We fit out visitor attractions. A church body has asked us for a blessing robot for its exhibition hall: a standing figure with a head, two arms and a touchscreen in its chest.

1. Volume is two a year. It is a middle-priced exhibit, so cost matters but doesn't rule.
2. The visitor picks a language and a voice on a touchscreen of at least 13 inches. Its picture lies between 1,100 and 1,600 mm above the floor.
3. The robot looks about, raises its hanging arms within 4 s, opens its hands, lights its palms and speaks a verse.
4. It gives the visitor a printed copy. The hall stocks paper rolls 58 mm wide and 70 mm across, and its staff change them from the front without tools.
5. The hands carry nothing, but visitors will pull them. 100 N at the knuckles, in any direction, must not damage an arm. A bending elbow leaves a finger 25 mm (EN ISO 13854).
6. When power fails or someone stops it, raised arms stay up. It can be stopped from either side, and never restarts by itself.
7. Installed, it withstands a push of 300 N at 1.5 m height. The floor is concrete and may be drilled.
8. At rest it passes a door opening of 1,000 x 2,050 mm. It is at most 650 mm deep and 65 kg.
9. Supply is 230 V through a lead with an IEC C13 plug, 200 W in normal running. Hall staff open the rear for service, and must not be able to touch mains voltage.
10. It works indoors, eight hours a day, with a blessing every three minutes.
11. The maker is a small robot workshop. There is no budget for moulds or press tools, and all fitting is by hand.

The designer's answer:

**What the brief comes down to**

- Push: 300 N x 1.5 m = 450 N·m at the floor.
- Pull: the knuckles hang 583 mm below the shoulder axis, so 100 N gives 58 N·m there. They are 333 mm below the elbow bolt, which gives 33 N·m.
- Own weight: I allow 0.7 kg for an upper arm, 0.5 kg for a forearm and 0.2 kg for a hand. Held level, they load the shoulder with about 3.9 N·m and the elbow with about 1.2 N·m.

**Standing up to a crowd**

1. *Floor anchors, not bulk.* The robot weighs about 490 N. To resist 450 N·m unaided, its feet would have to stand 450 / 490 = 0.92 m out, which no 1,000 mm door passes. Ballast on feet 0.288 m out would bring it to 450 / 0.288 = 1,560 N, or 159 kg. So a 6 mm steel frame takes four M10 anchors. With the robot's weight ignored, a push to front or rear pulls each of two with 450 / (2 x 0.36 m) = 625 N. The anchors pass through hollow M16 levelling screws that are run down to the floor first, so tightening doesn't bend the frame.
2. *A plywood cabinet.* Sides and back in 1.5 mm steel would weigh about 2.1 m² x 11.8 kg/m² = 25 kg, and still need a frame. In plywood of 12 and 9 mm they weigh about 15 kg. Routed housings 4 mm deep locate every shelf without a welding jig.
3. *Bowed fronts from two 3 mm plies.* Glued together on a form, they keep their curve. Aluminium tread sheet, 0.8 mm thick, takes the knocks.

**A screen that faces the visitor**

4. *The chest leans back 27°.* Eyes at 1.6 m and half a metre away look down about 29° at a screen centred near 1.32 m, so the picture lies nearly square to them. A 15 inch monitor then spans 1,221 to 1,424 mm.

**Arms that stay up**

5. *Worm drive at the shoulder.* A servo on the shaft would let the arm fall when power goes. A single-start worm with a lead angle of 4.8° needs a friction of only tan 4.8° = 0.084 to hold. At 40:1 the 270 rpm gearmotor gives 40.5°/s, and 138° takes 3.4 s. Torque is 0.6 x 40 x 0.4 = 9.6 N·m.
6. *A counterweight of 1.55 kg.* At 113 mm from the axis it takes off 1.7 N·m and leaves about 2.2 N·m. Full balance would need about 3.5 kg an arm.
7. *Bolts that compress the print.* The shoulder drum is printed solid in PETG. Four M5 x 80 bolts draw it to its flange, so a tug presses the layers together. With the arm straight, an outward pull puts about 100 x (0.583 + 0.047) / (2 x 0.080) = 390 N in each of two bolts.
8. *Upper-arm twist on bearings 94.5 mm apart.* The hollow spindle runs right through the drum. 100 N at the knuckles loads the lower bearing with 100 x 631 / 94.5 = 0.67 kN.

**An elbow within reach of hands**

9. *The servo sits in the upper arm and works a push rod.* On the elbow axis, its output bearing would take the 33 N·m of a sideways tug. Here a 51.5 mm wide fork and a 6 mm bolt take it. With the elbow straight, the servo's peak puts 5.9 N·m / 33.3 mm = 177 N in the 3 mm stainless rod, which buckles at about 390 N over 140 mm.
10. *The bolt lies 21 mm ahead of the arm's middle.* Fork and tongue are then flush with the block fronts, and 25 mm remains above the tongue at 90°. Beside it, only 14 mm remains between the fork's front and the forearm block.

**Ten fingers, two servos**

11. *Tendons from one servo in each forearm.* A servo for each digit wouldn't fit the palm. Flexor and extensor wrap opposite sides of each knuckle at 4.55 mm, so one gives what the other takes. A finger's 212° uses 16.8 mm, which is the pulley's 90° at 10.7 mm.

**Sixteen motors against their loads**

| Axis | Needs | Peak available |
|---|---|---|
| Shoulder (2) | 2.2 N·m | 9.6 N·m at rated motor torque |
| Twist (2) | 1.2 N·m, elbow bent | 1.9 x 2 = 3.8 N·m before losses |
| Elbow (2) | 1.2 N·m | 5.9 N·m at the servo |
| Wrist (2) | hand's offset only | 1.9 x 1.5 = 2.9 N·m before losses |
| Fingers (2) | no payload | 1.9 N·m |
| Neck (1) | inertia only | 3.8 N·m before losses |
| Eyes (2), brows (2) | friction | 0.25 N·m each |
| Drawer (1) | slide friction | 0.4 N·m / 12 mm = 33 N at rated motor torque |

**Paper, mains and stopping**

12. *The printer rides in a motor drawer.* A fixed slot would need a second hatch for the roll. With 225 mm of travel the roll clears the front by 15 mm and lifts straight out. The driver's 0.6 A limit keeps its push to about 0.48 N·m / 12 mm = 40 N; whether that spares fingers is to be measured.
13. *All 230 V is in one closed aluminium box.* The breaker's lever stands out through its lid. Low-voltage fuses are outside, within reach of the rear door.
14. *Stop buttons on both sides* open a safety relay, which cuts the motor supplies. A separate reset at the back restores power.

**Leads through moving joints**

Each arm's 17 wires make a 9 mm bundle and twist inside the shoulder shaft's 11 mm bore. They end in a plug behind the drum cover, so an arm comes off there. The elbow and forearm leads drop down the hollow twist spindle. The head's wires run through the neck spindle, and the printer's are tied to a folding arm.

**Making, at two a year**

- Cabinet and drawer: routed plywood.
- Cladding, guards, trims, box and brackets: laser-cut aluminium, rolled or folded where needed.
- Housings, arm blocks and head: printed PETG. The shoulder's flange, drum, cover and block and the arms' servo frames are solid. Bearing seats are bored afterwards.
- Fingers, palms, rack and cable links: sintered PA12; fingers and links turn on 3 mm pins.
- Shafts and gears: turned and hobbed steel, with a bronze worm wheel, an aluminium wrist spindle and an acetal drawer pinion.
- Bought: motors, servos, bearings, monitor, printer, computers, supplies, slides and fans.

**Assembly**

1. Glue the carcass and bolt on the base.
2. Bolt in the shoulder drives, built on the bench.
3. Fit mains box, fuses, boards, screen and its well.
4. Slide in the drawer and pin its cable arm.
5. Fit the neck, then the bowed fronts with their cladding, then the head.
6. Hang the arms, mate their plugs, and fit drum covers and counterweights.
7. Fit the back with its fans and door. Anchor on site.

**Check against the brief**

1. Volume: met, with no moulds or press tools beyond a form for gluing the bowed fronts. Cost: not costed; parts and hours must be priced before release.
2. Screen: met, 15 inches, 1,221 to 1,424 mm.
3. Arms up: 3.4 s at rated speed; starting and stopping to be tested. Looking about, opening and lighting the hands, and speech: neck, eyes, finger servos, palm lamps and loudspeakers are drawn. The software that runs them and offers language and voice isn't shown, and must be tested with them.
4. Printed copy and roll change: printer and motor drawer are drawn, and the 58 x 70 mm roll lifts out by hand, 15 mm clear of the front. The software that prints and opens the drawer isn't shown, and must be tested with them.
5. Pull of 100 N: missed where it turns a servo. In the elbow's bending direction the servo is driven backwards from about 5.9 x 1.06 / 0.333 = 19 N. With the elbow bent, a sideways pull does the same to the twist servo from about 3.8 / 0.354 = 11 N. A pull square to the palm at the little finger's knuckle, 38 mm off the wrist's axis, turns the wrist servo from about 2.9 / 0.038 = 76 N. Their gears are at risk. Each of these joints needs a slip clutch, set between its load and its servo's peak, and end stops that bear the 100 N. That takes room, and a way to find zero again. Other directions aren't shown: the worm wheel, its key and the printed gear case must be worked out for 58 N·m, the elbow's bolt and fork for 33 N·m, and all of them tested. Finger gap: missed. It is 25 mm above the tongue, but 14 mm beside it, and the open crank and rod in front can pinch too. The forearm block must move 25 - 14 = 11 mm further from the bolt, and crank and rod need a cover that traps no finger.
6. Arms stay up: the shoulders should hold by friction; to be tested with grease. Missed at the elbows and upper-arm twists, which have no brake: a forearm is bent 40° in the blessing and may sink to straight or roll aside. A level forearm loads them with 1.2 N·m, so each needs a friction disc that holds more; its servo then works against over 2.4 N·m, and its slip clutch must be set above that. On the twist this leaves little room below 3.8 N·m before losses, so it is to be tested. Stop on both sides and no self-restart: met, since the safety relay stays open until someone presses reset.
7. Push of 300 N: to be tested, once anchored. The anchors' pull is modest, but two of the bolts between frame and plywood floor then pull with about 450 / (2 x 0.281) = 800 N each. Their washers are 18 mm wide and press the wood with 3.6 MPa, where 12 mm ones would press it with 10 MPa. Loose, it tips sideways at about 490 x 0.288 / 1.5 = 94 N and forward at less, so it mustn't be opened to the public unanchored.
8. Size: met, 885 wide, 1,840 high, 581 deep. Mass: 50 kg planned; my tally of pieces is nearer 56 kg. Met either way.
9. Inlet: met. The mains box is closed. Beside a 3 mm lead, an open 16 mm grommet would let the 12 mm test finger in, so each grommet has a 2 mm rubber web, which the leads pierce and which closes round them. The webs are to be checked with the finger once wired. 200 W is to be tested as an average; with everything moving, the supplies deliver 28 + 43 + 134 + 159 = 364 W.
10. Duty: 8 x 60 / 3 = 160 blessings a day, not yet shown. Wear of worm gears, tendons and twisting leads, and heat in the mains box, must be worked out and tested.
11. Maker's limits: met, with tooling as under 1. Apart from one weld stud, pieces are glued, nailed, screwed, pinned, clipped or pressed together.

Two more points stay open. The elbow servo's frame is the hardest-worked print, at an estimated 31 MPa, still to be tested. And only the controller keeps a hanging hand from turning its fingers into the cabinet. It could trap a visitor's too, so the twist needs a stop that lets it turn only outward. The wrist needs its quarter turn for the blessing, so its slip clutch must be set so low that a trapped finger isn't hurt, which is to be measured.

To the buyer: the model that follows has the wide washers and the webbed grommets. It doesn't yet have the slip clutches, the end stops with the twist's outward-only one, the friction discs, the moved forearm block, and the cover for crank and rod. We will release the robot only when all of them are in and tested.

design.py (build123d, millimetres) builds the pieces and their assembly, and ends with product, the parts list, where each made piece names the folder of its shop programs. Its other words: bodies: what moves as one, the first standing still; joins: how the copies of a body hold; joints: a tree, each at 0 in the pose drawn; loops: pins that close a linkage; couples: gears, screws, belts and cables; cables: drawn only; order: each copy with the way it comes from, and how far; show: about six seconds of the product at work; yearly: how many are made in a year; spec: the ratings, loads, sizes and flows of such a product; drives: what moves each axis; tools: tool points with their payload. Part 1 of 6:

FILE: design.py
"""2, the blessing robot: a bow-fronted kiosk with a touchscreen, a printed head and two printed arms."""

import math
from collections import defaultdict
from contextlib import contextmanager
from functools import cache

from build123d import *


# ---------------------------------------------------------------- sizes

# Cabinet. Left and right are as a visitor sees them.
BOW_R, BOW_Y, BOW_ANGLE = 745, 675, 25  # outside radius, axis and half angle of the bowed fronts
LEAN, LEAN_Z = 27, 951  # the chest leans back about this height on the axis of the bow
HALF_W, TOP_Z = 310, 1596
DEPTH = 400
SIDE_T, SHELF_T, BACK_T, HOUSING = 12, 9, 9, 4  # boards, and the depth of their housings
PLY_T = 3  # a bowed front is a backing and a face ply, glued together on a form, so that it keeps its bow
FRONT_T = 2 * PLY_T
GLUE = 0.2  # glue line
INNER_W, BACK_Y = HALF_W - SIDE_T, DEPTH - BACK_T
CHEST_R = BOW_R - FRONT_T  # the chest stands behind the band's top edge instead of a mitre
FLOOR_Z, MIDDLE_Z, DRAWER_SHELF_Z, BAND_RIB_Z = 15, 420, 811, (970, 1076)
LOWER_FRONT_Z, DRAWER_FRONT_Z, BAND_Z = (15, 820), (825, 966), 970
CHEST_TOP, CHEST_RIB_Z, CHEST_RIB_BACK, SCREEN_BACK = 387, (-72, 213), -633, -630  # in the chest's frame
BORDER, CHEST_BORDER = 9, 28  # bare wood round the cladding, and under the chest's
CLAD_T, TRIM_T, TRIM_W, SAFE_CORNER = 0.8, 1, 8, 3
# Cladding and guards are cut from five-bar tread sheet, which is bought with its raised pattern; the guards' pattern is twice as coarse
TREAD_PITCH, TREAD_STEP, TREAD_BAR, GUARD_TREAD = 28, 3.4, (17, 1.2), 2  # pitch of the groups and of the bars in a group; a bar's length and width
TREAD_RISE = 0.2
BEZEL_T, BEZEL_W, BEZEL_Z, OPENING_W, OPENING_Z = 1.5, 404, (-87, 251), 326, (-51, 211)
WELL_T, WELL_W, WELL_Y = 1, 332, -673
SCREEN = (342, 41, 268)  # 15 inch open-frame monitor
VESA, BRACKET_T = 100, 2  # VESA 100, M4
NOTCH_W, NOTCH_DEPTH, STUD_Z = 184, 36, 339  # the chin's notch and the head's stud, in the chest's frame
OCTAGON, OCTAGON_CORNER, OCTAGON_U, OCTAGON_Z = (158, 106), 17, 207, 1039
LENS_W, LENS_Z, LENS_DEPTH = 66, (990, 1102), 30
DISC_D, DISC_T, DISC_U, DISC_Z = 54, 9, 82, 1046
SPEAKER_X, SPEAKER_Y = 177, 295
# The base is a steel frame whose tail stands out behind the cabinet. Standing loose, the robot bears a push at 1.5 m of a fifth of its weight
# backward or sideways, and a sixth forward. Where the public can reach it, four M10 anchors hold its skids down, each through a hollow levelling screw
BASE_T, BASE_HALF, BASE_TAIL, BASE_SKID, BASE_BOW, BASE_BAR = 6, 306, 510, 40, 26, 32
FEET = [(s * x, y) for s in (-1, 1) for x, y in ((70, -32), (288, 28), (288, 492))]
BASE_BOLTS = [(s * 282, y) for s in (-1, 1) for y in (110, 365)]
ANCHORS, ANCHOR_PAD, ANCHOR_ROOM = [(s * 276, y) for s in (-1, 1) for y in (70, 430)], 40, 32
JACK_D, JACK_PITCH, JACK_BORE, JACK_L = 16, 1.5, 11, 18  # the hollow levelling screws
EARTH_AT, EARTH_ROOM = (-280, 160), 22  # earth studs stand in wide holes, so that no wood lies under their nuts
TIE_D, TIE_PITCH = 5, 60  # holes for the looms' cable ties
DOOR_W, DOOR_Z, DOOR_GAP, HINGE_Z, LOCK_Z = 480, (200, 1380), 2, (380, 1200), 700
FANS, FAN_HOLES, AIR_INLET, INLET, RESET_BUTTON = [(-100, 1490), (100, 1490)], 105, (0, 300), (110, 90), (230, 1490)  # on the back
STOP_BUTTON, BUTTON_HOLE = (345, 1030), 22.3  # (y, z) on each side, behind the arm's sweep
BUTTON_POCKET, BUTTON_PANEL, BUTTON_THREAD = 56, 5, 12  # IEC 60947-5-1 operators clamp 1 to 6 mm, so the boards are pocketed from inside
# The closed metal box round all that carries 230 V. Its lid passes the door, and its screws lie within the door's width
MAINS_HALF, MAINS_Y, MAINS_H, MAINS_T, MAINS_LIP = 197, (180, 390), 160, 1, 18
RAIL_AT, RAIL_L = (-32, 280), 320  # in the box
BREAKER_X, BREAKER_RAIL_L, BREAKER_LIFT, BREAKER_NOSE = 162, 60, 90, (45, 44, 66)  # it stands on pillars, with its nose through the lid: DIN 43880
FUSE_AT, FUSE_RAIL_L, PILOT_DEPTH = (235, 300), 160, 9.5  # (y, z) of the fuses' rail on the left side, within reach of the door
TRAY_Y, TRAY_X, SITE_PITCH, NETWORK_Y = 135, (-110, 0, 110), 92, -22
BOARD, BOARD_HOLES, BOARD_T, BOARD_LIFT = (65, 56), (58, 49), 1.6, 9  # Raspberry Pi HAT outline and holes
LONG_BOARD = 85  # computers and servo boards
# On the servo board
SERVO_PLUGS, POWER_PLUG, BUS_PLUG = [(x, 22) for x in (-18, -6, 6, 18, 42)], (-14, -21), (14, -22)
ELBOW_PLUG, SENSOR_PLUG, LED_PLUG, LAMP_PLUG = (44, 4), (46, -7), (46, -14), (46, -22)

# Drawer
DRAWER_W, DRAWER_BACK, DRAWER_FLOOR_Z, DRAWER_TOP_Z, DRAWER_TRAVEL, REBATE = 285.3, 325, 853, 945, 225, 3
SLIDE_Y, SLIDE_Z, SLIDE_L, SLIDE_HOLES = 170, 900, 300, 200
RACK_X, RACK_Y, RACK_TEETH, DRAWER_M, DRAWER_TEETH, PINION_Y, PINION_Z = -150, 170, 58, 1.5, 16, 60, 835
DRAWER_MOTOR_X, MOTOR_FOOT_T, DRAWER_PINION, DRAWER_SCREW = RACK_X + 15, 3, (5, 10.5, 19.5), 7.7  # hub, teeth, end and set screw, from the motor's face
# The printer's leads are tied along a folding arm of two links, above the drawer: its pivots on the left side and on the drawer's back
CABLE_FOOT_AT, CABLE_BRACKET_AT, CABLE_ARM_Z = (-276, 184), (-150, 296), 956
LINK_L, LINK_W, LINK_H, LINK_TONGUE, LINK_SLOT, LINK_PLAY, LINK_TIES = 100, 10, 16, 6, 10, 0.3, (30, 70)
PRINTER_Y, ROLL_Y, ROLL_D = 20, 105, 70  # with the drawer out, the roll stands clear of the control band

# Shoulder drive
SHOULDER_X, SHOULDER_Y, SHOULDER_Z, DRIVE_X = 377, 170, 1266, 264
WORM_M, WORM_D, WHEEL_TEETH, WHEEL_W, WHEEL_HUB = 2, 24, 40, 14, 19
LEAD_ANGLE = math.degrees(math.asin(WORM_M / WORM_D))
WORM_LEAD = math.pi * WORM_M / math.cos(math.radians(LEAD_ANGLE))
WORM_Y = (WORM_D + WHEEL_TEETH * WORM_M / math.cos(math.radians(LEAD_ANGLE))) / 2
WORM_THREAD, WORM_SEAT, WORM_END, WORM_SCREW, MOTOR_Z = 16, 28, -50, -43, -57
CASE_W, CASE_BACK, CASE_BOLTS = 34, 76, [(26, 45), (26, -45), (-37, 37), (-37, -37)]
CASE_Z, CASE_DOWELS, END_FLOAT, PLATE_FLOAT = (-63, 53), [(8, 48), (8, -55)], 0.1, 0.4
SHAFT_D, SHAFT_BORE, SHAFT_SHOULDER, SHAFT_END, SHAFT_FLANGE, FLANGE_PCD = 20, 11, -29, -105, (60, 6), 44
KEY, KEY_Z, KEY_SEAT = (6, 4, 20), -60, 2.5  # DIN 6885 low key

# Arm
SPLAY, UPPER_ARM, FOREARM, ELBOW_POSE = 4, 250, 247, 15
DRUM_R, DRUM_WALL, DRUM_HALF, DRUM_END, FLANGE_D, FLANGE_T, RING_D = 47, 3.5, 47, 41, 150, 6, 124
# Four long bolts draw the drum to its flange through ribs, so that a tug on the hand presses the print's layers together; the ribs' ends
# sit in notches of the flange's spigot, and carry the shoulder's torque
STAY_R, STAY_ANGLES, STAY_RIB, STAY_ENDS, STAY_NUT, SPIGOT_L = 38, (30, 150, 210, 330), 10, (-42, 26), 5, 10
LEAD_WAY, LEAD_WAY_AT, PLUG_PAD = (16, 11), (1.5, 30), (-14, -39, 4)  # the leads' way up past the top bearing, and the pad of their socket
SHOULDER_PLUG, FOREARM_PLUG, PLUG_GRIP = (28, 8.5, 16), (15, 6, 14), 8  # sockets' width, thickness and length, and how far a plug stands out
CUP_D, CUP_Z, CUP_BAND, LUG_X, LUG_Z = 78, (36, 123), (84, 88), 53, 110
WEIGHT_D, WEIGHT_Z, WEIGHT_H, WEIGHT_GROOVE = 68, 86, 55, 43
TWIST_Z, TWIST_M, TWIST_TEETH = -50, 1.25, (24, 12)
TWIST_CD = TWIST_M * sum(TWIST_TEETH) / 2
# Along a spindle, from its outer bearing. The arm's runs right through the drum, so that its bearings stand 95 apart
TWIST_SPAN, TWIST_END, TWIST_SCREW, TWIST_GEAR, TWIST_MOUTH, SERVO_LIFT = 104, -28, -11, (21, 31), 1.5, 37
NECK_SPAN, NECK_END = 19, -20
BAR_W, BAR_T, BAR_SCREWS, GUARD_SCREW = 20, 3, (7, 21), 39
UPPER_AF, UPPER_SEAT, UPPER_BAR, UPPER_OPEN = 74, 35, (-212, -52), (-182, -80)
FORE_AF, FORE_SEAT, FORE_BAR, FORE_OPEN = 70, 31, (-168, -37), (-138, -66)
FORK_W, TONGUE_W, ELBOW_CLEAR, ELBOW_PIN = 51.5, 24, 36, 55
ELBOW_AHEAD, FINGER_GAP, FORE_TOP = 21, 25, -35
ELBOW_AT, TONGUE_AT = (-ELBOW_AHEAD, -UPPER_ARM), (-ELBOW_AHEAD, -5)  # (y, z) of the bolt on upper arm and forearm
CHEEK_R, TONGUE_R = UPPER_AF / 2 - ELBOW_AHEAD, FORE_AF / 2 - ELBOW_AHEAD
SERVO_PLATE = 7  # plates under standard servos, and their feet
CRANK_AT, CRANK_L, ROD_L, ROD_AT, ROD_END = (-10, -124), 70, 140, (-64, -76), 10  # (y, z) on upper arm and forearm
ELBOW_SERVO_X, FINGER_SERVO_AT = 10.5, (14, 0, -85)
WRIST_D, WRIST_BLOCK_END, WRIST_Z = 55, -172, -227
WRIST_M, WRIST_TEETH, WRIST_SPAN, WRIST_END, WRIST_SCREW, WRIST_SERVO_Z = 1, (18, 12), 26, -9, -5, -164
WRIST_CD = WRIST_M * sum(WRIST_TEETH) / 2
# The pinion's tip runs in a bronze plate below the gears, which takes two thirds of the tooth force, and all bending off the servo's spline
STEADY_D, STEADY_LOBE, STEADY_HOLE, STEADY_Z, STEADY_T, STEADY_LEAD_IN, JOURNAL_D, JOURNAL_L = 33, 16, 20.4, -191, 4, 0.4, 6, 5

# Hand, drawn as the left one: palm toward +x, thumb toward -y
PALM_T, PALM_FLOOR, FINGER_T, FINGER_W, KNUCKLE_W = 22, 6, 15, 16, 7
# Both tendons of a digit share one way along its middle. From there each lies round its own side of every knuckle's core, bent or straight,
# so the flexor gives what the extensor takes: 4.55 mm x 212 degrees = 16.8 mm, which is the pulley's 10.7 mm x 90 degrees
TENDON, TENDON_WAY, CORE_R, GRIP = 0.7, 2.2, 4.2, 90  # GRIP: the finger servo's turn from open to closed
TENDON_R = CORE_R + TENDON / 2
SEGMENTS = (36, 26, 28)
FINGERS = {"middle": (-8, -91, 0), "index": (-27, -91, 0), "ring": (15, -87, 11), "little": (38, -71, 22)}  # y, z, splay
FINGER_CURL, THUMB_CURL, CLOSED = (60, 76, 76), (60, 12, 18), {-1: 1, 1: 0.85}  # when closed, and how closed each hand is
PULLEY_R = [round(TENDON_R * sum(curl) / GRIP, 2) for curl in (FINGER_CURL, THUMB_CURL)]
THUMB_AT, THUMB_KNUCKLE, THUMB_ANGLE = (2, -44, -30), (-22, -11), 61
LAMP_D, LAMP_Z = 34, -40

# Head
NECK_Y, NECK_Z, CHIN_Z, NOD, OVAL, HEAD_WALL = 215, 1604, 1610, 9, 0.8, 3.5
JAW_R, STEP_R, FACE_R, BRIM_R = 78, 86, 92, 98
JAW_SEAM, JAW_HOLE = 32, (2.5, -20, 76)  # the height of the line round the chin; diameter, angle and height of the hole in the right cheek
STEP_H, FACE_H, COLLAR_H, BRIM_H, CROWN_H = 92, 102, 119, 192, 230
EYE_X, EYE_Y, EYE_H, EYE_D, EYE_RING_D, SOCKET_Y, EYE_LEVER = 40, -57, 145, 42, 47, -68, 24
TILT_LINE, TILT_CD, TILT_CRANK, TRUNNION = 15, 27, 12, 9  # the tilt servo stands above the eyes, and its crank works in a slot
BROW_X, BROW_H, BROW, BROW_Y, BROW_SERVO_Y = 51, 173, (62, 10), -80, -50
NOSE_D, NOSE_H, NOSE_Y = 28, 118, -73
MOUTH, MOUTH_H, MOUTH_Y = (96, 32), 48, -64

# Pilot and clearance holes of tapping and wood screws
PILOT, PLASTIC_PILOT = {2.2: 1.8, 2.9: 2.4, 3: 2.1, 3.5: 2.5, 4.2: 3.5}, {3.5: 3}
CLEAR = {2.2: 2.6, 2.9: 3.3, 3: 3.4, 3.5: 4, 4.2: 4.7}
PIN_FIT, PIN_PLAY = 2.98, 3.3  # holes that grip a 3 mm grooved pin, and that turn on it
MICRO_SPLINE, MICRO_HUB = (4.8, 21), 5  # a micro servo's spline, and the height at which its M2 screw bears
BEARING_GRIP, SLIP = 0.012, 0.02  # k6 seats, and the play of what slides on a shaft

SUB, KEEP = Mode.SUBTRACT, Mode.INTERSECT
STAND = (Align.CENTER, Align.CENTER, Align.MIN)
X, Y, Z = Vector(1, 0, 0), Vector(0, 1, 0), Vector(0, 0, 1)
BOTH = (-1, 1)


def sin(angle):
    return math.sin(math.radians(angle))


def cos(angle):
    return math.cos(math.radians(angle))


# ---------------------------------------------------------------- frames and screw seats


def seat(point, out, x_dir=None):
    """A place whose z points out of the work: a screw's head bears at its origin."""
    return Plane(origin=point, x_dir=x_dir, z_dir=out).location


def on_bow(r, u, v):
    """The place u round and v up a bow of radius r, facing out."""
    return Rot(0, 0, math.degrees(u / r)) * seat((0, -r, v), -Y, X)


def inside(frame, seats):
    return [frame * s for s in seats]


FRONT = Pos(0, BOW_Y, 0)
CHEST = Pos(0, BOW_Y, LEAN_Z) * Rot(-LEAN, 0, 0)
HEAD = Pos(0, NECK_Y, CHIN_Z) * Rot(NOD, 0, 0)
NECK = seat((0, NECK_Y, NECK_Z), -Z, Y)  # the neck is a twist joint upside down
TWIST = Rot(0, -SPLAY, 0) * Pos(0, 0, TWIST_Z)  # in the drum
TWIST_SERVO = seat((TWIST_CD, 0, SERVO_LIFT), -Z, Y)  # on a twist spindle
ELBOW_SERVO = seat((ELBOW_SERVO_X, *CRANK_AT), X, -Z)
FINGER_SERVO = seat(FINGER_SERVO_AT, X, -Z)
WRIST_SERVO = seat((0, WRIST_CD, WRIST_SERVO_Z), -Z, -Y)
EYES = Pos(0, EYE_Y, EYE_H)
TILT_ARM = Rot(-TILT_LINE, 0, 0)  # on the eye carrier: z points to the tilt servo
TILT_SERVO = EYES * seat((TRUNNION, TILT_CD * sin(TILT_LINE), TILT_CD * cos(TILT_LINE)), X, Z)
PAN_SERVO = seat((0, 2 * EYE_LEVER, -12), -Z, X)  # on the eye carrier
BROW_SERVOS = {s: seat((s * BROW_X, BROW_SERVO_Y, BROW_H), -Y, -s * X) for s in BOTH}

SERVO_SEATS = [Pos(x, y, -8.5) for x in (-14, 34) for y in (-5, 5)]  # standard servo, 48 x 10
HORN_D, HORN_Z, CRANK_HUB = 20, 5.5, 12.5  # 25-tooth disc horn, four M3 on a circle of 14
MICRO_SEATS = [Pos(x, 0, -8) for x in (-8.5, 19.5)]  # micro servo, 28 apart
DIAGONALS = (45, 135, 225, 315)
REAR_BARS, FRONT_BARS = DIAGONALS[:2], DIAGONALS[2:]
HORN_SEATS = [Rot(0, 0, a) * Pos(7, 0, CRANK_HUB) for a in DIAGONALS]
DRUM_SEATS = [Rot(a, 0, 0) * Pos(5 - DRUM_HALF, 0, DRUM_R) for a in DIAGONALS]
STAY_SEATS = [Rot(a, 0, 0) * seat((0, 0, STAY_R), X, Z) for a in STAY_ANGLES]  # x points to the drum's wall
SHOULDER_SOCKET = seat(PLUG_PAD, X, -Z)  # in the drum; its plug comes from the drum's open end
FOREARM_SOCKET = Pos(0, 14, -106)  # on the finger servo's frame, behind the rear guard
CUP_SEATS = [Rot(0, 0, a) * seat((0, -CUP_D / 2, 45), -Y) for a in (-27, 27, 153, 207)]
COVER_SEATS = [Rot(a, 0, 0) * seat((DRUM_END - 2.5, 0, 39), X) for a in (0, 135, 225)]
FLANGE_SEATS = [Rot(a, 0, 0) * seat((-DRUM_HALF, 0, FLANGE_PCD / 2), X) for a in DIAGONALS]
TWIST_SEATS = [seat((s * 16, 0, TWIST_SCREW), s * X) for s in BOTH]
WRIST_SEATS = [seat((s * 15.3, 0, WRIST_SCREW), s * X) for s in BOTH]
ELBOW_FRAME_SEATS = [Pos(x, CRANK_AT[0], UPPER_OPEN[0] + SERVO_PLATE) for x in (-16, 9)]
FINGER_FRAME_SEATS = [seat((a * 12, b * 19, FORE_OPEN[1] - SERVO_PLATE), -Z) for a, b in ((-1, -1), (-1, 1), (1, -1))]  # the front two straddle the push rod's plane
PALM_SEATS = [seat((0, s * 24, 0), s * Y) for s in BOTH]
HAND_COVER_SEATS = [seat((-17.5, y, z), -X) for y, z in ((-22, -19), (27, -25))]
MOTOR_SEATS = [Pos(14 * cos(a), 14 * sin(a), 3) for a in DIAGONALS]
BEAM_SEATS = [seat((s * 24, CASE_BACK + 3, 0), Y) for s in BOTH]
CASE_SEATS = [seat((-10, 67, z), -X) for z in (46,)] + [seat((-10, -2, -52), -X)]
JAW_SEATS = [Pos(x, y, FACE_H + 3) for x, y in ((-68, 16), (68, 16), (0, 56))]
EYE_FRAME_SEATS = [seat((s * 17, -42, FACE_H), -Z) for s in BOTH]
CAP_SEAT = seat((0, FACE_R * OVAL, BRIM_H - 5), Y)
CRADLE_SEATS = [Pos(s * 56, y, TOP_Z + 4) for s in BOTH for y in (222, 262)]
SPEAKER_SEATS = [seat((0, s * 15, -SHELF_T), -Z) for s in BOTH]
LAMP_SEATS = [seat((0, LENS_DEPTH + 3 - BOW_R, z), Y) for z in (LENS_Z[0] + 8, LENS_Z[1] - 7)]
VESA_Z = sum(CHEST_RIB_Z) / 2 + SHELF_T / 2
VESA_SEATS = [seat((a * VESA / 2, SCREEN_BACK + BRACKET_T, VESA_Z + b * VESA / 2), Y) for a in BOTH for b in BOTH]
BRACKET_H, BRACKET_LEG = CHEST_RIB_Z[1] - CHEST_RIB_Z[0] + SHELF_T + 2 * BRACKET_T, 30
BRACKET_SEATS = [seat((s * 30, CHEST_RIB_BACK - 14, VESA_Z + e * BRACKET_H / 2), e * Z) for e in BOTH for s in BOTH]
MAINS_Z = FLOOR_Z + SHELF_T
RAIL = Pos(*RAIL_AT, MAINS_Z + MAINS_T)
BREAKER_RAIL = Pos(BREAKER_X, RAIL_AT[1], MAINS_Z + MAINS_T + BREAKER_LIFT)
FUSE_RAIL = seat((-INNER_W, *FUSE_AT), X, Y)
RAIL_HOLES = {RAIL_L: (25 - RAIL_L / 2, 0, RAIL_L / 2 - 25), BREAKER_RAIL_L: (-23, 23), FUSE_RAIL_L: (-60, 0, 60)}  # along a rail of each length
RAIL_SEATS, BREAKER_SEATS, FUSE_RAIL_SEATS = ([at * Pos(x, 0, 1) for x in RAIL_HOLES[length]] for at, length in ((RAIL, RAIL_L), (BREAKER_RAIL, BREAKER_RAIL_L), (FUSE_RAIL, FUSE_RAIL_L)))
PILLARS = [s * Pos(0, 0, -1 - BREAKER_LIFT) for s in BREAKER_SEATS]
INLET_AT = seat((INLET[0], MAINS_Y[1], INLET[1]), Y, X)
INLET_SEATS = [Pos(s * 21, 0, 3) for s in BOTH]
LID_SEATS = [Pos(s * (MAINS_HALF + MAINS_LIP / 2), y, MAINS_Z + MAINS_H + MAINS_T) for s in BOTH for y in (MAINS_Y[0] + 25, MAINS_Y[1] - 25)]
NETWORK = Pos(0, NETWORK_Y, MIDDLE_Z + SHELF_T)
NETWORK_SEATS = [Pos(s * 52, 0, 3) for s in BOTH]
TRAY_SEATS = [Pos(0, s * SITE_PITCH / 2, 3) for s in BOTH]
BOARD_SEATS = [Pos(s * BOARD_HOLES[0] / 2, s * BOARD_HOLES[1] / 2, BOARD_T) for s in BOTH]
DRAWER_MOTOR = seat((DRAWER_MOTOR_X, PINION_Y, PINION_Z), -X, Y)
DRAWER_MOTOR_SEATS = [Pos(s * 8.5, 0, MOTOR_FOOT_T) for s in BOTH]
MOTOR_FOOT_SEATS = [Pos(DRAWER_MOTOR_X + 14, PINION_Y + s * 22, DRAWER_SHELF_Z + SHELF_T + 4) for s in BOTH]
RACK_SEATS = [seat((RACK_X + 9.5, RACK_Y + s * 110, DRAWER_FLOOR_Z - 3), -Z) for s in BOTH]
MAGNET_Y = RACK_Y + 96
LIMITS = [Pos(RACK_X - 14, y, DRAWER_SHELF_Z + SHELF_T) for y in (MAGNET_Y, MAGNET_Y - DRAWER_TRAVEL)]
LIMIT_SEATS = [Pos(0, s * 12, 4) for s in BOTH]
CABLE_FOOT_SEATS = [seat((4 - INNER_W, CABLE_FOOT_AT[1] + s * 13, CABLE_ARM_Z), X) for s in BOTH]
CABLE_BRACKET_SEATS = [seat((CABLE_BRACKET_AT[0] + s * 13, DRAWER_BACK - SHELF_T - 4, DRAWER_TOP_Z - 12), -Y) for s in BOTH]
PRINTER_SEATS = [Pos(s * 60, 0, 3) for s in BOTH]
TROUGH_SEATS = [Pos(s * 42, 0, 3) for s in BOTH]
HINGE_X, HINGE_Y = -DOOR_W / 2 + DOOR_GAP / 2, DEPTH + 3.2
LEAF_SEATS = {s: [seat((s * 17, -1.2, z), Y) for z in (-20, 20)] for s in BOTH}
LOCK_X = DOOR_W / 2 - 25
GUIDE_SEAT = Pos(26.5, 0, FORE_OPEN[0] + 3)
TIP_CLAMP = seat((-4.4, 0, -20), -X)  # the screw under which a digit's tendons are drawn taut and clamped
HOME_SWITCH = (SHOULDER_Y + 18, SHOULDER_Z + 131)


def bar_seats(face, ends, offsets, lift=BAR_T, angles=DIAGONALS):
    """Screw seats on the four bars of a limb."""
    return [Rot(0, 0, a) * seat((face + lift, 0, z), X) for a in angles for o in offsets for z in (ends[0] + o, ends[1] - o)]


# ---------------------------------------------------------------- features


def block(x, y, z, mode=Mode.ADD):
    """A box between two values on each axis."""
    with Locations((sum(x) / 2, sum(y) / 2, sum(z) / 2)):
        Box(abs(x[1] - x[0]), abs(y[1] - y[0]), abs(z[1] - z[0]), mode=mode)


def boss(d, z0, z1, at=(Location(),), mode=Mode.ADD):
    """A cylinder from z0 to z1 along the z of each place."""
    with Locations(*[place * Pos(0, 0, min(z0, z1)) for place in at]):
        Cylinder(d / 2, abs(z1 - z0), align=STAND, mode=mode)


def bore(d, z0, z1, at=(Location(),)):
    boss(d, z0, z1, at, SUB)


def lead_in(d, z, way, at=(Location(),), size=0.5):
    """The chamfer at the mouth of a bore that opens toward way."""
    with Locations(*[place * seat((0, 0, z - way * size), way * Z) for place in at]):
        Cone(d / 2, d / 2 + size, size, align=STAND, mode=SUB)


def sunk(d, depth, at):
    """A countersunk clearance hole for a wood screw."""
    bore(CLEAR[d], 0, -depth, at)
    lead_in(CLEAR[d], 0, 1, at, d - CLEAR[d] / 2)


def raise_up(sketch, z0, z1, at=Location(), mode=Mode.ADD):
    extrude((at * Pos(0, 0, z0) * sketch).faces(), z1 - z0, dir=Plane(at).z_dir, mode=mode)


def turned(points, mode=Mode.ADD):
    """A revolve about z through (radius, z) corners."""
    with BuildSketch(Plane.XZ) as section:
        Polygon(*points, align=None)
    revolve(section.sketch.faces(), Axis.Z, mode=mode)


def mirrored(piece, plane=Plane.YZ):
    with BuildPart() as part:
        add(piece)
        mirror(about=plane, mode=Mode.REPLACE)
    return part.part


ALONG_X, ALONG_Y = Plane.YZ.location, Plane.XZ.location  # sketches in (y, z) rise along +x, those in (x, z) along -y


@cache
def gear_outline(module, teeth, shift=0.0, backlash=0.25, helix=0.0):
    """Involute teeth of 20 degrees, the first on +x."""
    pitch = module * teeth / 2 / cos(helix)
    pressure = math.atan(math.tan(math.radians(20)) / cos(helix))
    base, tip, root = pitch * math.cos(pressure), pitch + module * (1 + shift), pitch - module * (1.25 - shift)
    half = (math.pi / 2 + 2 * shift * math.tan(math.radians(20))) / teeth - backlash / 2 / pitch + math.tan(pressure) - pressure

    def flank(r, way, tooth):
        roll = math.acos(min(base / r, 1))
        angle = 2 * math.pi * tooth / teeth + way * (half - math.tan(roll) + roll)
        return (r * math.cos(angle), r * math.sin(angle))

    start = max(base, root)
    radii = (start, (start + tip) / 2, tip)
    with BuildSketch() as outline:
        with BuildLine():
            runs = []
            for k in range(teeth):
                rise, fall = [flank(r, -1, k) for r in radii], [flank(r, 1, k) for r in radii[::-1]]
                runs += [Edge.make_three_point_arc(*rise), Edge.make_line(rise[2], fall[0]), Edge.make_three_point_arc(*fall)]
                gap = [fall[2], flank(root, 1, k), flank(root, -1, k + 1), flank(start, -1, k + 1)]
                runs += [Edge.make_line(p, q) for p, q in zip(gap, gap[1:]) if math.dist(p, q) > 1e-6]
            add(runs)
        make_face()
    return outline.sketch


@cache
def spline_outline(d, teeth):
    """A servo's serrated output: 25 teeth on 5.9 for a standard one, 21 on 4.8 for a micro one."""
    with BuildSketch() as outline:
        Polygon(*[((d / 2 - 0.25 * (k % 2)) * cos(180 * k / teeth), (d / 2 - 0.25 * (k % 2)) * sin(180 * k / teeth)) for k in range(2 * teeth)], align=None)
    return outline.sketch


def servo_socket(depth):
    """The hole for a standard servo's spline, and for its M3 screw."""
    raise_up(spline_outline(5.9, 25), 0, 4, mode=SUB)
    bore(3.3, 4, depth)


def servo_window(at):
    """The window and pilot holes of a plate under a standard servo's lugs, with a notch that passes the servo's lead."""
    with Locations(at):
        block((-10.3, 30.3), (-10.3, 10.3), (1, -39), SUB)
    bore(5.4, 1, -39, [at * Pos(-11.3, 0)])
    bore(PILOT[2.9], 0, -3.5 - SERVO_PLATE, inside(at, SERVO_SEATS))


def micro_socket():
    """The broached hole for a micro servo's spline, and the hole for its M2 screw."""
    raise_up(spline_outline(*MICRO_SPLINE), 0, 3.5, mode=SUB)
    bore(2.3, 3.5, MICRO_HUB)


def micro_window(at):
    with Locations(at):
        block((-6.3, 17.3), (-6.3, 6.3), (0, -27), SUB)
    bore(PILOT[2.2], 0, -8, inside(at, MICRO_SEATS))


@cache
def flats_outline(d, across):
    with BuildSketch() as outline:
        Circle(d / 2)
        Rectangle(d, across, mode=KEEP)
    return outline.sketch


def spindle_socket(at, end, seats):
    """The socket, cable way and screw holes that take a spindle's two flats."""
    boss(23, 0, -1.5, [at])
    raise_up(flats_outline(20.2, 17.2), end - 0.2, 0, at, SUB)
    bore(20.8, 0, -1.7, [at])
    bore(11, end, end - 20, [at])
    bore(CLEAR[3], 0, -7, inside(at, seats))
    bore(7, 0, 60, inside(at, seats))


SEAT_D, SEAT_DEPTH = 31.94, 7  # for a 6804 bearing; bored after printing
TOP_SEAT_D, TOP_SEAT_DEPTH = 41.94, 12  # for a 6004


def bearing_seats(at, span):
    """Two seats with a shoulder between them."""
    bore(28, 0, span, [at])
    for z0, z1, way in ((SEAT_DEPTH, 0, -1), (span - SEAT_DEPTH, span, 1)):
        bore(SEAT_D, z0, z1, [at])
        lead_in(SEAT_D, z1, way, [at])


# ---------------------------------------------------------------- bowed sheets


def tread(blank, size=1):
    """The middle and angle of each bar of the tread pattern that reaches a blank's box."""
    box, half, reach = blank.bounding_box(), size * TREAD_PITCH / 2, size * TREAD_BAR[0] / 2 * cos(45)
    middle, bars = box.center(), []
    columns, rows = int(box.size.X / 2 / half) + 2, int(box.size.Y / 2 / half) + 2
    for j in range(-rows, rows + 1):
        for i in range(-columns + (columns + j) % 2, columns + 1, 2):
            angle = 45 if j % 2 else -45
            for k in range(-2, 3):
                u, v = i * half - k * size * TREAD_STEP * sin(angle), j * half + k * size * TREAD_STEP * cos(angle)
                if abs(u) < box.size.X / 2 + reach / 2 and abs(v) < box.size.Y / 2 + reach / 2:
                    bars.append((middle.X + u, middle.Y + v, angle))
    return bars


def treaded(blank, r_in, bars, holes=()):
    """A blank cut from bowed tread sheet, built row by row up z; rows that are alike are copies. Bars are (u, v, angle), and holes (d, u, v)."""
    r, box, (length, width), rows, skin = r_in + CLAD_T / 2, blank.bounding_box(), TREAD_BAR, {}, []
    with BuildSketch() as oversize:
        with Locations(box.center()):
            Rectangle(box.size.X + 2 * length, box.size.Y + 2 * length)
    stock = bowed(oversize.sketch, r_in, CLAD_T)
    with BuildPart() as outline:
        add(bowed(blank, r_in - 1, CLAD_T + 2))
        for d, u, v in holes:
            bore(d, -2, 2, [on_bow(r, u, v)])
    first = box.center().Y + TREAD_PITCH / 4
    seams = [z for k in range(-20, 20) if box.min.Y + 2 < (z := first + k * TREAD_PITCH) < box.max.Y - 2]
    levels = [box.min.Y - 1, *seams, box.max.Y + 1]
    for z0, z1 in zip(levels, levels[1:]):
        down = Pos(0, 0, -z0)
        places = [down * on_bow(r, u, v) * Rot(0, 0, angle) * Pos(0, 0, CLAD_T / 2) for u, v, angle in bars if z0 - length / 2 < v < z1 + length / 2]
        cut = down * outline.part & Box(2 * BOW_R + 20, 2 * BOW_R + 20, z1 - z0, align=STAND)
        kind = (round(cut.volume, 1), round(cut.center().Z, 4), len(cut.faces()), len(places), z0 in seams, z1 in seams)
        if kind not in rows:
            with BuildPart() as row:
                add(down * stock)
                with Locations(*places):  # a ridge with pointed ends, sunk to half its height
                    Wedge(length + 2, 2 * TREAD_RISE, 2 * width, 2, width, length, width, rotation=(90, 0, 0))
                add(cut, mode=KEEP)
            ends = [z - z0 for z in (z0, z1) if z in seams]
            rows[kind] = [f for f in row.faces() if not any(f.geom_type == GeomType.PLANE and all(abs(v.Z - z) < 1e-4 for v in f.vertices()) for z in ends)]
        skin += Compound(rows[kind]).moved(down.inverse()).faces()
    return Part([Solid(Shell(skin))])


def radial_prism(wire, r):
    """The solid that a closed line of a flat blank sweeps along the radii of a bow."""
    def section(depth):
        edges = []
        for edge in wire.order_edges():
            flat = [edge @ (k / 8) for k in range(9)] if edge.geom_type != GeomType.LINE else [edge @ 0, edge @ 1]
            points = [(depth * math.tan(p.X / r), -depth, p.Y) for p in flat]
            edges.append(Edge.make_line(*points) if len(points) == 2 else Edge.make_spline(points, parameters=list(range(9))))
        return Wire(edges)

    return Solid.make_loft([section(0.88 * r), section(1.02 * r)], ruled=True)


def bowed(blank, r_in, t):
    """A flat blank rolled to a bow about z, facing -y."""
    face, r = blank.face(), r_in + t / 2
    box = face.bounding_box()
    with BuildPart() as part:
        with BuildSketch(Plane.XZ.rotated((0, 0, -120))):
            with Locations((r, box.center().Y)):
                Rectangle(t, box.size.Y + 20)
        revolve(axis=Axis.Z, revolution_arc=60)
        add(radial_prism(face.outer_wire(), r), mode=KEEP)
        for wire in face.inner_wires():
            add(radial_prism(wire, r), mode=SUB)
    return part.part


def mitre(r, u):
    """How far the joint between band and chest lies from their common axis point, u round a bow."""
    return r * math.cos(u / r) * math.tan(math.radians(LEAN / 2))


def panel(half, low, high):
    """A blank whose lower and upper edges are given as functions of u."""
    with BuildSketch() as blank:
        with BuildLine():
            for edge in (low, high):
                if abs(edge(0) - edge(half)) < 1e-6:
                    Line((-half, edge(0)), (half, edge(0)))
                else:
                    for s in BOTH:
                        ThreePointArc(*[(u, edge(u)) for u in (0, s * half / 2, s * half)])
            for s in BOTH:
                Line((s * half, low(half)), (s * half, high(half)))
        make_face()
    return blank.sketch


def chin_notch():
    r = (NOTCH_W**2 / 4 + NOTCH_DEPTH**2) / (2 * NOTCH_DEPTH)
    with Locations((0, CHEST_TOP - NOTCH_DEPTH + r)):
        Circle(r, mode=SUB)


FRONT_MID, CHEST_MID = BOW_R - FRONT_T / 2, CHEST_R - FRONT_T / 2
FRONT_HALF = FRONT_MID * math.radians(BOW_ANGLE)
CLAD_R, CHEST_CLAD_R = BOW_R + GLUE, CHEST_R + GLUE
CLAD_HALF = FRONT_HALF - BORDER + 2
TRIM_R, CHEST_TRIM_R = CLAD_R + CLAD_T, CHEST_CLAD_R + CLAD_T
BEZEL_R = CHEST_TRIM_R + TREAD_RISE
TRIM_U = CLAD_HALF - TRIM_W / 2
LOWER_CLAD_Z = (LOWER_FRONT_Z[0] + BORDER + 2, LOWER_FRONT_Z[1] - BORDER - 2)
DRAWER_CLAD_Z = (DRAWER_FRONT_Z[0] + BORDER + 1, DRAWER_FRONT_Z[1] - BORDER - 1)
CHEST_CLAD_Z = (round(CHEST_BORDER - mitre(CHEST_R, CLAD_HALF)), CHEST_TOP - 2)
TOP_TRIM_U = (NOTCH_W / 2 + 2, CLAD_HALF - TRIM_W - 1)
WINDOW_Z = (CHEST_RIB_Z[0] + SHELF_T, CHEST_RIB_Z[1])


@cache
def lens_outline(play=0.0):
    r = LENS_W / 2 - play
    with BuildSketch() as outline:
        with BuildLine():
            Polyline((-r, LENS_Z[0] + LENS_W / 2), (-r, LENS_Z[1] - play), (r, LENS_Z[1] - play), (r, LENS_Z[0] + LENS_W / 2))
            CenterArc((0, LENS_Z[0] + LENS_W / 2), r, 180, 180)
        make_face()
    return outline.sketch


FACE_PLY, BACK_PLY = 1, -1


def ply_r(outside, ply):
    """The inside radius of one ply of a front."""
    return outside - FRONT_T / 2 + (ply - 1) * PLY_T / 2


def ply_half(ply):
    return FRONT_HALF + ply * PLY_T / 2 * math.radians(BOW_ANGLE)


def lower_front_blank(ply):
    with BuildSketch() as blank:
        add(panel(ply_half(ply), lambda u: LOWER_FRONT_Z[0], lambda u: LOWER_FRONT_Z[1]))
        with Locations((0, EARTH_STUD_Z)):
            RectangleRounded(EARTH_ROOM, EARTH_ROOM, 8, mode=SUB)
    return blank.sketch


def drawer_front_blank(ply):
    return panel(ply_half(ply), lambda u: DRAWER_FRONT_Z[0], lambda u: DRAWER_FRONT_Z[1])


def control_band_blank(ply):
    with BuildSketch() as blank:
        add(panel(ply_half(ply), lambda u: BAND_Z, lambda u: LEAN_Z + mitre(FRONT_MID, u)))
        add(lens_outline(), mode=SUB)
        with Locations(*[(s * DISC_U * ply_half(ply) / FRONT_HALF, DISC_Z) for s in BOTH]):
            RectangleRounded(DISC_D, DISC_D, DISC_D / 2 - 0.5, mode=SUB)
    return blank.sketch


def chest_blank(half, low, top):
    with BuildSketch() as blank:
        add(panel(half, lambda u: low - mitre(CHEST_MID, u), lambda u: top))
        chin_notch()
        with Locations((0, sum(WINDOW_Z) / 2)):
            Rectangle(WELL_W + 12, WINDOW_Z[1] - WINDOW_Z[0], mode=SUB)
    return blank.sketch


def chest_front_blank(ply):
    return chest_blank(ply_half(ply), 0, CHEST_TOP)


def chest_cladding_blank():
    return chest_blank(CLAD_HALF, CHEST_BORDER, CHEST_CLAD_Z[1])


def lower_cladding_blank():
    return panel(CLAD_HALF, lambda u: LOWER_CLAD_Z[0], lambda u: LOWER_CLAD_Z[1])


def drawer_cladding_blank():
    return panel(CLAD_HALF, lambda u: DRAWER_CLAD_Z[0], lambda u: DRAWER_CLAD_Z[1])


def octagon_plate_blank():
    with BuildSketch() as blank:
        Rectangle(*OCTAGON)
        chamfer(blank.vertices(), OCTAGON_CORNER)
    return blank.sketch


def level_edge(z, half):
    """An edge on the leaning chest that is level, from height z at its ends."""
    return lambda u: z - BEZEL_R * (math.cos(u / BEZEL_R) - math.cos(half / BEZEL_R)) * math.tan(math.radians(LEAN))


def bezel_blank():
    with BuildSketch() as blank:
        add(panel(BEZEL_W / 2, level_edge(BEZEL_Z[0], BEZEL_W / 2), lambda u: BEZEL_Z[1]))
        add(panel(OPENING_W / 2, level_edge(OPENING_Z[0], OPENING_W / 2), lambda u: OPENING_Z[1]), mode=SUB)
        fillet([v for v in blank.vertices() if abs(v.X) > 1], SAFE_CORNER)
    return blank.sketch


def spaced(ends, count, inset=22):
    return [ends[0] + inset + k * (ends[1] - ends[0] - 2 * inset) / (count - 1) for k in range(count)]


NAIL_HOLE, STUD_HOLE = 1.8, 9
EARTH_STUD_Z = 68
NAILS = {
    "lower": [(s * TRIM_U, v) for s in BOTH for v in spaced(LOWER_CLAD_Z, 4)],
    "drawer": [(s * TRIM_U, v) for s in BOTH for v in spaced(DRAWER_CLAD_Z, 2)],
    "chest": [(s * TRIM_U, v) for s in BOTH for v in spaced(CHEST_CLAD_Z, 4)],
    "top": [(s * u, CHEST_CLAD_Z[1] - TRIM_W / 2) for s in BOTH for u in spaced(TOP_TRIM_U, 3, 12)],
}
CLAD_HOLES = {
    "lower": [(NAIL_HOLE, *p) for p in NAILS["lower"]],
    "drawer": [(NAIL_HOLE, *p) for p in NAILS["drawer"]],
    "chest": [(NAIL_HOLE, *p) for p in NAILS["chest"] + NAILS["top"]] + [(STUD_HOLE, 0, STUD_Z)],
}


def cladding(blank, r_in, which):
    """The bars that lie under trims, bezel and wing nut aren't drawn"""
    reach = TREAD_BAR[0] / 2 * cos(45) + 0.5
    bars = [b for b in tread(blank) if abs(b[0]) < CLAD_HALF - TRIM_W - reach]
    if which == "chest":
        bars = [(u, v, a) for u, v, a in bars if (v < CHEST_CLAD_Z[1] - TRIM_W - reach or abs(u) < TOP_TRIM_U[0] - reach) and math.dist((u, v), (0, STUD_Z)) > 17
                and not (abs(u) < BEZEL_W / 2 - reach and BEZEL_Z[0] < v < BEZEL_Z[1] - reach)]
    return treaded(blank, r_in, bars, CLAD_HOLES[which])


# ---------------------------------------------------------------- cabinet

RIB_R, CHEST_RIB_R = BOW_R - FRONT_T - GLUE, CHEST_R - FRONT_T - GLUE
RIB_HALF = INNER_W + HOUSING
SIDE_FRONT_Y = BOW_Y - math.sqrt(RIB_R**2 - HALF_W**2)
SIDE_CHEST_Y = -math.sqrt(CHEST_RIB_R**2 - HALF_W**2)  # in the chest's frame
BAND_RIB_BACK = 60
SHELF_LEVELS = (FLOOR_Z, MIDDLE_Z, DRAWER_SHELF_Z)


def chest_point(y, z):
    """(y, z) in the cabinet of a point in the chest's frame."""
    return (BOW_Y + y * cos(LEAN) + z * sin(LEAN), LEAN_Z - y * sin(LEAN) + z * cos(LEAN))


def side_outline():
    knee = (SIDE_FRONT_Y - chest_point(SIDE_CHEST_Y, 0)[0]) / sin(LEAN)
    crest = (TOP_Z - chest_point(SIDE_CHEST_Y, 0)[1]) / cos(LEAN)
    with BuildSketch() as outline:
        Polygon((SIDE_FRONT_Y, FLOOR_Z), (DEPTH, FLOOR_Z), (DEPTH, TOP_Z), chest_point(SIDE_CHEST_Y, crest), chest_point(SIDE_CHEST_Y, knee), align=None)
    return outline.sketch


def side_housings():
    """The middle line of each housing, as (y, z) of its two ends; the ribs' housings end round."""
    lines = [((-10, z + SHELF_T / 2), (DEPTH + 10, z + SHELF_T / 2)) for z in SHELF_LEVELS]
    lines += [((-10, z + SHELF_T / 2), (BAND_RIB_BACK + 1, z + SHELF_T / 2)) for z in BAND_RIB_Z]
    lines += [(chest_point(SIDE_CHEST_Y - 15, z + SHELF_T / 2), chest_point(CHEST_RIB_BACK + 1, z + SHELF_T / 2)) for z in CHEST_RIB_Z]
    return lines + [((245, TOP_Z - SHELF_T / 2), (DEPTH + 10, TOP_Z - SHELF_T / 2)), ((DEPTH - BACK_T / 2, FLOOR_Z - 10), (DEPTH - BACK_T / 2, TOP_Z + 10))]


SIDE_HOLES = [(SHAFT_FLANGE[0] + 4, SHOULDER_Y, SHOULDER_Z), (12.2, *HOME_SWITCH), (BUTTON_HOLE, *STOP_BUTTON)]
SIDE_HOLES += [(5.5, SHOULDER_Y + y, SHOULDER_Z + z) for y, z in CASE_BOLTS] + [(4.5, SLIDE_Y + s * SLIDE_HOLES / 2, SLIDE_Z) for s in BOTH]


SIDE_POCKETS = [(BUTTON_POCKET, *STOP_BUTTON, SIDE_T - BUTTON_PANEL)]  # (d, y, z, depth) from inside
LEFT_PILOTS = [(PILOT[d], s.position.Y, s.position.Z, PILOT_DEPTH) for d, seats in ((3.5, FUSE_RAIL_SEATS), (3, CABLE_FOOT_SEATS)) for s in seats]


def side_board(blind):
    """x = 0 is its outer face."""
    with BuildPart() as part:
        raise_up(side_outline(), 0, SIDE_T, ALONG_X)
        with BuildSketch(Plane.YZ.offset(SIDE_T)):
            for start, end in side_housings():
                SlotCenterPoint(((start[0] + end[0]) / 2, (start[1] + end[1]) / 2), end, SHELF_T + GLUE)
        extrude(amount=-HOUSING, mode=SUB)
        for d, y, z in SIDE_HOLES:
            bore(d, 0, SIDE_T, [seat((0, y, z), X)])
        for d, y, z, depth in blind:
            bore(d, 0, -depth, [seat((SIDE_T, y, z), X)])
    return part.part


def make_left_side():
    return side_board(SIDE_POCKETS + LEFT_PILOTS)


def make_right_side():
    return mirrored(side_board(SIDE_POCKETS))


def rib_outline(r, axis_y, back, half=RIB_HALF, windows=()):
    """A board with a bowed front edge; windows are (x, y, width, depth)."""
    corner = axis_y - math.sqrt(r * r - half * half)
    with BuildSketch() as outline:
        with BuildLine():
            ThreePointArc((-half, corner), (0, axis_y - r), (half, corner))
            Polyline((half, corner), (half, back), (-half, back), (-half, corner))
        make_face()
        for x, y, w, d in windows:
            with Locations((x, y)):
                RectangleRounded(w, d, 12, mode=SUB)
    return outline.sketch


def board(outline, t, holes=()):
    """A routed board on z = 0; holes are (d, x, y)."""
    with BuildPart() as part:
        raise_up(outline, 0, t)
        for d in {h[0] for h in holes}:
            bore(d, 0, t, [Pos(x, y) for size, x, y in holes if size == d])
    return part.part


def spots(d, seats):
    return [(d, s.position.X, s.position.Y) for s in seats]


def tie_holes(y, count):
    return [(TIE_D, (k - (count - 1) / 2) * TIE_PITCH, y) for k in range(count)]


def floor_plan():
    """Its holes clear the feet's studs, a socket on the front anchors, the earth stud, and the screws under the mains box."""
    holes = [(6.6, *p) for p in BASE_BOLTS] + [(8, *p) for p in FEET if p[1] < DEPTH] + [(ANCHOR_ROOM, *p) for p in ANCHORS if p[1] < DEPTH] + [(EARTH_ROOM, *EARTH_AT)]
    return rib_outline(RIB_R, BOW_Y, BACK_Y, windows=[(0, 80, 420, 170)]), SHELF_T, holes + spots(PILOT[3.5], RAIL_SEATS) + spots(12, PILLARS)


def middle_shelf_plan():
    windows = [(s * 215, 160, 100, 300) for s in BOTH] + [(0, 325, 280, 70)]
    return rib_outline(RIB_R, BOW_Y, BACK_Y, windows=windows), SHELF_T, spots(PILOT[3], [Pos(x, TRAY_Y) * s for x in TRAY_X for s in TRAY_SEATS] + inside(NETWORK, NETWORK_SEATS)) + tie_holes(372, 5)


def drawer_shelf_plan():
    windows = [(85, 140, 340, 260), (0, 335, 530, 66)]
    return rib_outline(RIB_R, BOW_Y, BACK_Y, windows=windows), SHELF_T, spots(PILOT[3], MOTOR_FOOT_SEATS + [p * s for p in LIMITS for s in LIMIT_SEATS]) + tie_holes(379, 9)


def band_rib_plan():
    return rib_outline(RIB_R, BOW_Y, BAND_RIB_BACK, windows=[(0, -65, LENS_W + 14, 84)]), SHELF_T, []


def chest_rib_plan():
    return rib_outline(CHEST_RIB_R, 0, CHEST_RIB_BACK), SHELF_T, spots(PILOT[3.5], BRACKET_SEATS[:2])

def top_plan():
    """Its front edge follows the inside of the leaning chest."""
    def edge(x):
        y = -math.sqrt(CHEST_RIB_R**2 - x * x)
        return (x, chest_point(y, (TOP_Z - chest_point(y, 0)[1]) / cos(LEAN))[0] + GLUE)

    with BuildSketch() as outline:
        with BuildLine():
            for s in BOTH:
                ThreePointArc(edge(0), edge(s * RIB_HALF / 2), edge(s * RIB_HALF))
            Polyline(edge(RIB_HALF), (RIB_HALF, BACK_Y), (-RIB_HALF, BACK_Y), edge(-RIB_HALF))
        make_face()
        with Locations((0, 210)):
            RectangleRounded(92, 104, 6, mode=SUB)
    holes = spots(PILOT[3], CRADLE_SEATS) + spots(4.5, [Pos(s * SPEAKER_X, SPEAKER_Y) * p for s in BOTH for p in SPEAKER_SEATS])
    return outline.sketch, SHELF_T, holes + [(8, s * SPEAKER_X, SPEAKER_Y + 42) for s in BOTH]


def hinge_holes(leaf):
    return [(PILOT[3], HINGE_X + s.position.X, z + s.position.Z) for z in HINGE_Z for s in LEAF_SEATS[leaf]]


def grille(x, z):
    for step, length in ((-42, 70), (-28, 96), (-14, 108), (0, 112), (14, 108), (28, 96), (42, 70)):
        with Locations((x, z + step)):
            SlotOverall(length, 8, mode=SUB)


def back_plan():
    """Drawn in (x, z) of the cabinet."""
    with BuildSketch() as outline:
        with Locations((0, (FLOOR_Z + TOP_Z) / 2)):
            Rectangle(2 * RIB_HALF, TOP_Z - FLOOR_Z)
        with Locations((0, sum(DOOR_Z) / 2)):
            RectangleRounded(DOOR_W, DOOR_Z[1] - DOOR_Z[0], 12, mode=SUB)
        with Locations(INLET):  # passes over the inlet, which is fixed to the mains box
            RectangleRounded(58, 64, 4, mode=SUB)
        for fan in FANS:
            grille(*fan)
    holes = [(4.5, x + a * FAN_HOLES / 2, z + b * FAN_HOLES / 2) for x, z in FANS for a in BOTH for b in BOTH]
    return outline.sketch, BACK_T, holes + hinge_holes(-1) + [(BUTTON_HOLE, *RESET_BUTTON)]


def door_plan():
    with BuildSketch() as outline:
        with Locations((0, sum(DOOR_Z) / 2)):
            RectangleRounded(DOOR_W - 2 * DOOR_GAP, DOOR_Z[1] - DOOR_Z[0] - 2 * DOOR_GAP, 12 - DOOR_GAP)
        grille(*AIR_INLET)
    return outline.sketch, BACK_T, hinge_holes(1) + [(19.1, LOCK_X, LOCK_Z)]


def make_floor():
    return board(*floor_plan())


def make_middle_shelf():
    return board(*middle_shelf_plan())


def make_drawer_shelf():
    return board(*drawer_shelf_plan())


def make_band_rib():
    return board(*band_rib_plan())


def make_chest_rib():
    return board(*chest_rib_plan())


def make_top():
    return board(*top_plan())


BACK_POCKETS = [(BUTTON_POCKET, *RESET_BUTTON, BACK_T - BUTTON_PANEL)]


def make_back():
    with BuildPart() as part:
        add(board(*back_plan()))
        for d, x, z, depth in BACK_POCKETS:
            bore(d, 0, -depth, [Pos(x, z, BACK_T)])
    return part.part


def make_door():
    return board(*door_plan())


def base_plate_plan():
    """Two skids, a bow under the front and a bar across the tail."""
    r = RIB_R - 4
    with BuildSketch() as frame:
        add(rib_outline(r, BOW_Y, BASE_TAIL, BASE_HALF))
        fillet(frame.vertices(), 16)
        with BuildSketch(mode=SUB) as window:
            add(rib_outline(r - BASE_BOW, BOW_Y, BASE_TAIL - BASE_BAR, BASE_HALF - BASE_SKID))
            fillet(window.vertices(), 60)
        with Locations(*[p for p in FEET if abs(p[0]) < BASE_HALF / 2]):
            Circle(14)
        with Locations(*ANCHORS):
            Circle(ANCHOR_PAD / 2)
    return frame.sketch, BASE_T, [(6.6, *p) for p in BASE_BOLTS]


def make_base_plate():
    outline, t, holes = base_plate_plan()
    return board(outline, t, holes + [(6, *p) for p in FEET] + [(JACK_D, *p) for p in ANCHORS] + [(4, *EARTH_AT)])


def front_ply(blank, outside, ply):
    return bowed(blank(ply), ply_r(outside, ply), PLY_T)


def make_lower_front():
    return front_ply(lower_front_blank, BOW_R, FACE_PLY)


def make_lower_backing():
    return front_ply(lower_front_blank, BOW_R, BACK_PLY)


def make_drawer_front():
    return front_ply(drawer_front_blank, BOW_R, FACE_PLY)


def make_drawer_backing():
    return front_ply(drawer_front_blank, BOW_R, BACK_PLY)


def make_control_band():
    return front_ply(control_band_blank, BOW_R, FACE_PLY)


def make_band_backing():
    return front_ply(control_band_blank, BOW_R, BACK_PLY)


def chest_ply(ply):
    with BuildPart() as part:
        add(front_ply(chest_front_blank, CHEST_R, ply))
        bore(STUD_HOLE, 1, -FRONT_T - 1, [on_bow(CHEST_R, 0, STUD_Z)])
    return part.part


def make_chest_front():
    return chest_ply(FACE_PLY)


def make_chest_backing():
    return chest_ply(BACK_PLY)


def make_lower_cladding():
    return cladding(lower_cladding_blank(), CLAD_R, "lower")


def make_drawer_cladding():
    return cladding(drawer_cladding_blank(), CLAD_R, "drawer")


def make_chest_cladding():
    return cladding(chest_cladding_blank(), CHEST_CLAD_R, "chest")


def make_octagon_plate():
    return treaded(octagon_plate_blank(), CLAD_R, tread(octagon_plate_blank()))


def make_bezel():
    return bowed(bezel_blank(), BEZEL_R, BEZEL_T)


def trim_plan(which):
    ends = {"lower": LOWER_CLAD_Z, "drawer": DRAWER_CLAD_Z, "chest": CHEST_CLAD_Z}[which]
    with BuildSketch() as outline:
        with Locations((0, sum(ends) / 2)):
            Rectangle(TRIM_W, ends[1] - ends[0])
    return outline.sketch, TRIM_T, [(NAIL_HOLE, 0, v) for u, v in NAILS[which] if u > 0]


def make_lower_trim():
    return board(*trim_plan("lower"))


def make_drawer_trim():
    return board(*trim_plan("drawer"))


def make_chest_trim():
    return board(*trim_plan("chest"))


def top_trim_blank():
    return panel((TOP_TRIM_U[1] - TOP_TRIM_U[0]) / 2, lambda u: -TRIM_W / 2, lambda u: TRIM_W / 2)


TOP_TRIM_NAILS = [u - sum(TOP_TRIM_U) / 2 for u in spaced(TOP_TRIM_U, 3, 12)]


def make_top_trim():
    with BuildPart() as part:
        add(bowed(top_trim_blank(), CHEST_TRIM_R + 0.1, TRIM_T))
        bore(NAIL_HOLE, -2, 2, [on_bow(CHEST_TRIM_R, u, 0) for u in TOP_TRIM_NAILS])
    return part.part


WELL_H, WELL_R, WELL_BEND, WELL_CORNER = WINDOW_Z[1] - WINDOW_Z[0] - GLUE, CHEST_R + 0.5, 1, 2.5
WELL_WINDOW = (306, 232)


def well_flange(x):
    """How far a flange of the screen well reaches forward of its back."""
    return math.sqrt(WELL_R**2 - x * x) + WELL_Y


def make_screen_well():
    """A dark tray between bezel and screen; z = 0 is its back, and z points forward."""
    outer = WELL_BEND + WELL_T
    with BuildPart() as part:
        for plane, span, length in ((Plane.XZ, WELL_W, WELL_H), (Plane.YZ, WELL_H, WELL_W)):
            with BuildSketch(plane):
                with Locations((0, 100)):
                    RectangleRounded(span, 200, outer)
                    RectangleRounded(span - 2 * WELL_T, 200 - 2 * WELL_T, WELL_BEND, mode=SUB)
            extrude(amount=length / 2 - WELL_CORNER, both=True)
        with BuildSketch(Plane.XZ):
            with Locations((0, WELL_Y)):
                Circle(WELL_R)
        extrude(amount=WELL_H, both=True, mode=KEEP)
        with BuildSketch():
            RectangleRounded(*WELL_WINDOW, 2)
        extrude(amount=WELL_T, mode=SUB)
    return part.part


BRACKET_W, BRACKET_WINDOW = VESA + 24, 70
BRACKET_HOLE_Z = SCREEN_BACK + BRACKET_T - BRACKET_SEATS[0].position.Y


def make_screen_bracket():
    """A channel that straddles both chest ribs; z = 0 is its back, and z points forward."""
    t = BRACKET_T
    with BuildPart() as part:
        with BuildSketch(Plane.YZ):
            with Locations((0, BRACKET_LEG)):
                RectangleRounded(BRACKET_H, 2 * BRACKET_LEG, 2 * t)
                RectangleRounded(BRACKET_H - 2 * t, 2 * BRACKET_LEG - 2 * t, t, mode=SUB)
            Rectangle(BRACKET_H, 2 * BRACKET_LEG, mode=KEEP)
        extrude(amount=BRACKET_W / 2, both=True)
        with BuildSketch():
            RectangleRounded(BRACKET_WINDOW, BRACKET_WINDOW, 10)
        extrude(amount=t, mode=SUB)
        bore(4.5, 0, t, list(GridLocations(VESA, VESA, 2, 2)))
        bore(CLEAR[3.5], -BRACKET_H, BRACKET_H, [seat((s.position.X, 0, BRACKET_HOLE_Z), Y) for s in BRACKET_SEATS[:2]])
    return part.part


def make_red_lens():
    """A translucent cup, flush with the band."""
    with BuildPart() as part:
        raise_up(lens_outline(0.15), BOW_R - LENS_DEPTH, BOW_R + 2, ALONG_Y)
        boss(2 * BOW_R + 1, *LENS_Z, mode=KEEP)
        raise_up(lens_outline(2.8), BOW_R - LENS_DEPTH, BOW_R - 2.5, ALONG_Y, SUB)
        boss(11, -3, -LENS_DEPTH - 0.6, LAMP_SEATS)
        bore(PILOT[2.9], 0, -12, LAMP_SEATS)
    return part.part
